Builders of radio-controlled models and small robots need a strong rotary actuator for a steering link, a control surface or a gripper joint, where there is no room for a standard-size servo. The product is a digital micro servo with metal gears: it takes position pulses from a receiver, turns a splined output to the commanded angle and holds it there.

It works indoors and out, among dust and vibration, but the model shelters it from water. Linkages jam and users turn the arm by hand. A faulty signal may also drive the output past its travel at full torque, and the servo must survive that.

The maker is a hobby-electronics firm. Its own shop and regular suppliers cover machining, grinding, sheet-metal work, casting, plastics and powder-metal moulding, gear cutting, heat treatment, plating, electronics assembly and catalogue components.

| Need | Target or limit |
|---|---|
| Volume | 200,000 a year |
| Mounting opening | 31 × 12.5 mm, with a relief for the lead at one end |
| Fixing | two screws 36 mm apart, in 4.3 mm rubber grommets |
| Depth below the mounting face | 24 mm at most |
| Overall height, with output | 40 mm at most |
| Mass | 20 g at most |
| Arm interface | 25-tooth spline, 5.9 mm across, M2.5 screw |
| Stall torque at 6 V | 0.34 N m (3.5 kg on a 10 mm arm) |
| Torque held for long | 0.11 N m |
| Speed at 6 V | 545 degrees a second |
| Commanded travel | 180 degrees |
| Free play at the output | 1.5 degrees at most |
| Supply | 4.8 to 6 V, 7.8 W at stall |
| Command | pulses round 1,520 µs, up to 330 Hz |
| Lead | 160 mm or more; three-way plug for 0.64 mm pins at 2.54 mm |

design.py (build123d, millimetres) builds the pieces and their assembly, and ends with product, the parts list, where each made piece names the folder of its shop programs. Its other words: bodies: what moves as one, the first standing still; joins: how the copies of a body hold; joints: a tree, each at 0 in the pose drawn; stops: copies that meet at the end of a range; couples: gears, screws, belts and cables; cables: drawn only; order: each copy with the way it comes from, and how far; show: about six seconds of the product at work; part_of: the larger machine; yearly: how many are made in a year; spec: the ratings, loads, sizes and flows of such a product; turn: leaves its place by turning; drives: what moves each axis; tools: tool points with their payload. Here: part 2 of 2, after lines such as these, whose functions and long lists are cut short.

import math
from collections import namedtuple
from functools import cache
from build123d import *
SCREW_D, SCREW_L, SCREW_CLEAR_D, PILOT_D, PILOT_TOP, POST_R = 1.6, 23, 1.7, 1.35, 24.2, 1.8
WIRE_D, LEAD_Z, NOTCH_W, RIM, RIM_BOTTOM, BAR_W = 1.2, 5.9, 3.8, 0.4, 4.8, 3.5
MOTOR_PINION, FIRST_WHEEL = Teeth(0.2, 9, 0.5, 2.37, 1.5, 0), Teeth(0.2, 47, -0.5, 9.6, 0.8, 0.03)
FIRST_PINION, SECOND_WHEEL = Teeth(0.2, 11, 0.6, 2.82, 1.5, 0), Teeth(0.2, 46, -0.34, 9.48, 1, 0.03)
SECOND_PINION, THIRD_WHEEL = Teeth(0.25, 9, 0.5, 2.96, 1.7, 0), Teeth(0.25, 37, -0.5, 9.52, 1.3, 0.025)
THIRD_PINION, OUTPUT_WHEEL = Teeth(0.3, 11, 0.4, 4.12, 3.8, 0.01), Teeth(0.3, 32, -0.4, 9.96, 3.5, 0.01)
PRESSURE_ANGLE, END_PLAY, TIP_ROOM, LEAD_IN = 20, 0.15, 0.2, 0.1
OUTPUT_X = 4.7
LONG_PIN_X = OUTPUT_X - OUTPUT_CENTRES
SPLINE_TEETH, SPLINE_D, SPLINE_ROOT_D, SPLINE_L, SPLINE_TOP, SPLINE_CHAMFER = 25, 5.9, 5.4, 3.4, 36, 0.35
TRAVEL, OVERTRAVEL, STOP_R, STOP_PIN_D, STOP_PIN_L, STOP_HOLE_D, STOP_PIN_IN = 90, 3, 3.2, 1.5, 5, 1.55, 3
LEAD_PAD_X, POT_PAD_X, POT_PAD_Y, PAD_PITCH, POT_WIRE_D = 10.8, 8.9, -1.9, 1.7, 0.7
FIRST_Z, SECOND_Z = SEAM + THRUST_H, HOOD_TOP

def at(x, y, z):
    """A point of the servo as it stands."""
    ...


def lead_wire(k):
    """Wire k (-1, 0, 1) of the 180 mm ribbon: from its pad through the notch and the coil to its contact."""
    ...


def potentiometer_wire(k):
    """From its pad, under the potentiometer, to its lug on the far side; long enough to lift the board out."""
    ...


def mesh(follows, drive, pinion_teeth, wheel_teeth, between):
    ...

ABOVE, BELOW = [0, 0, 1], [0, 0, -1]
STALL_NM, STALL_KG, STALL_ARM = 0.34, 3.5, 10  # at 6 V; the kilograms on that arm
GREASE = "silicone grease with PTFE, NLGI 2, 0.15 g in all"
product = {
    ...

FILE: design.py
    "couples": [
        mesh("third gear", "output", THIRD_PINION, OUTPUT_WHEEL, ["Third gear-1", "Output gear-1"]),
        mesh("second gear", "third gear", SECOND_PINION, THIRD_WHEEL, ["Second gear-1", "Third gear-1"]),
        mesh("first gear", "second gear", FIRST_PINION, SECOND_WHEEL, ["First gear-1", "Second gear-1"]),
        mesh("rotor", "first gear", MOTOR_PINION, FIRST_WHEEL, ["Motor pinion-1", "First gear-1"]),
    ],
    # 2 mNm x 261 x 0.9 a greased stage gives the stall torque, of which a third can be held; 24000 rpm / 261 is 60 degrees in 0.11 s
    "drives": [{"joint": "output", "by": ["Motor-1", "Motor shaft-1"], "rated": round(STALL_NM / 3, 2), "peak": STALL_NM, "speed": 545, "brake": False}],
    "tools": [{"on": "Output shaft-1", "at": at(OUTPUT_X, 0, SPLINE_TOP), "payload_kg": STALL_KG}],
    # Supply: 4.8 to 6 V, 1.3 A at stall, from the receiver by the red and brown wires to J1; pulling the plug stops the servo.
    # Logic: 3.3 V, 10 mA, from the regulator U2, for the controller U1, the bridge's gates and the potentiometer.
    # Motor: H-bridge of the MOSFETs Q1 to Q4, on copper for 1.5 A; its two terminals are soldered into the board at M1.
    # Stall: when the angle stands still under full drive, the controller cuts the motor to a third of its current.
    # Potentiometer: three wires to RV1; the wiper goes to the controller's converter.
    # Command: pulses round 1520 us, up to 330 Hz, by the orange wire and R1 to the controller's timer.
    "cables": [
        *[{"d": WIRE_D, "finish": f"{colour} plastic", "through": lead_wire(k)} for k, colour in ((-1, "#4a2226"), (0, "#d81e2c"), (1, "#f08a2c"))],
        *[{"d": POT_WIRE_D, "finish": f"{colour} plastic", "through": potentiometer_wire(k)} for k, colour in ((-1, "blue"), (0, "white"), (1, "red"))],
    ],
    "order": [
        {"put": ["Middle case-1"]},
        # The first gear comes down tilted, its rim goes under the hood, and it is swung flat
        {"put": ["First gear-1"], "turn": {"at": at(LONG_PIN_X - FIRST_WHEEL.tip_d / 2 + TIP_ROOM, 0, FIRST_Z + FIRST_WHEEL.face / 2), "axis": [0, -1, 0], "angle": 30},
         "path": [[0.8, 0, 0], [0, 0, 9]], "grease": f"{GREASE}: bore, teeth and thrust faces"},
        {"put": ["Long pin-1", "Short pin-1"], "from": ABOVE, "travel": 10, "grease": "both pins"},
        # The pinion is pressed until the flat ram stops on the shaft's end
        {"group": "motor", "steps": [{"put": ["Motor-1", "Motor shaft-1"]}, {"put": ["Motor pinion-1"], "from": ABOVE, "travel": 3},
                                     {"put": ["Insulator-1"], "from": BELOW, "travel": 3}]},
        {"put": ["@motor"], "from": BELOW, "travel": 20},
        # The coupling is turned to neutral before the potentiometer is glued in; no grease goes on either
        {"group": "feedback", "steps": [{"put": ["Potentiometer-1", "Potentiometer shaft-1"]}, {"put": ["Coupling-1"], "from": ABOVE, "travel": 3}]},
        {"put": ["@feedback"], "from": BELOW, "travel": 16},
        # The lead comes with its plug; it and the potentiometer's wires are soldered to the board before that goes in
        {"put": ["Plug housing-1", "Plug contact-1", "Plug contact-2", "Plug contact-3"], "from": ABOVE, "travel": 5},
        {"put": ["Board-1"], "from": BELOW, "travel": 5},
        {"put": ["Second gear-1"], "from": ABOVE, "travel": 10, "grease": "teeth and thrust faces"},
        {"put": ["Third gear-1"], "from": ABOVE, "travel": 10, "grease": "teeth and thrust faces"},
        # The shaft is pressed in up to its neck, with its tang in line with the stop pin's hole
        {"group": "output", "steps": [{"put": ["Output gear-1"]}, {"put": ["Output shaft-1"], "from": ABOVE, "travel": 18},
                                      {"put": ["Stop pin-1"], "from": BELOW, "travel": 13}]},
        {"put": ["@output"], "from": ABOVE, "travel": 16, "grease": "teeth, hub, and the tail's journal and shoulder"},
        # The bearing is pressed home by its outer ring; the top case then slips over hub and pins by hand
        {"group": "top", "steps": [{"put": ["Top case-1"]}, {"put": ["Bearing inner ring-1", "Bearing outer ring-1"], "from": BELOW, "travel": 14}]},
        {"put": ["@top"], "from": ABOVE, "travel": 19, "grease": "a bead round the seam"},
        {"put": ["Bottom cover-1"], "from": BELOW, "travel": 6, "grease": "a bead round the seam"},
        {"put": [f"Case screw-{k}" for k in range(1, 5)], "from": BELOW, "travel": SCREW_L + 2},
        {"put": ["Label-1"], "from": ABOVE, "travel": 8},
    ],
    "show": [
        {"move": {"output": 60}, "seconds": 1},
        {"move": {"output": -60}, "seconds": 1.5},
        {"move": {"output": TRAVEL}, "seconds": 1.3},
        {"move": {"output": -TRAVEL}, "seconds": 1.4},
        {"move": {"output": 0}, "seconds": 0.8},
    ],
    "spec": {
        "grams": 19,
        "volts": 6,
        "watts": 7.8,
        "loads": [{"joint": "output", "newton_metres": STALL_NM},
                  {"on": "Output shaft-1", "newtons": round(1000 * STALL_NM / STALL_ARM), "way": [0, -1, 0], "at": at(OUTPUT_X, 0, SPLINE_TOP - SPLINE_L / 2)}],
    },
}
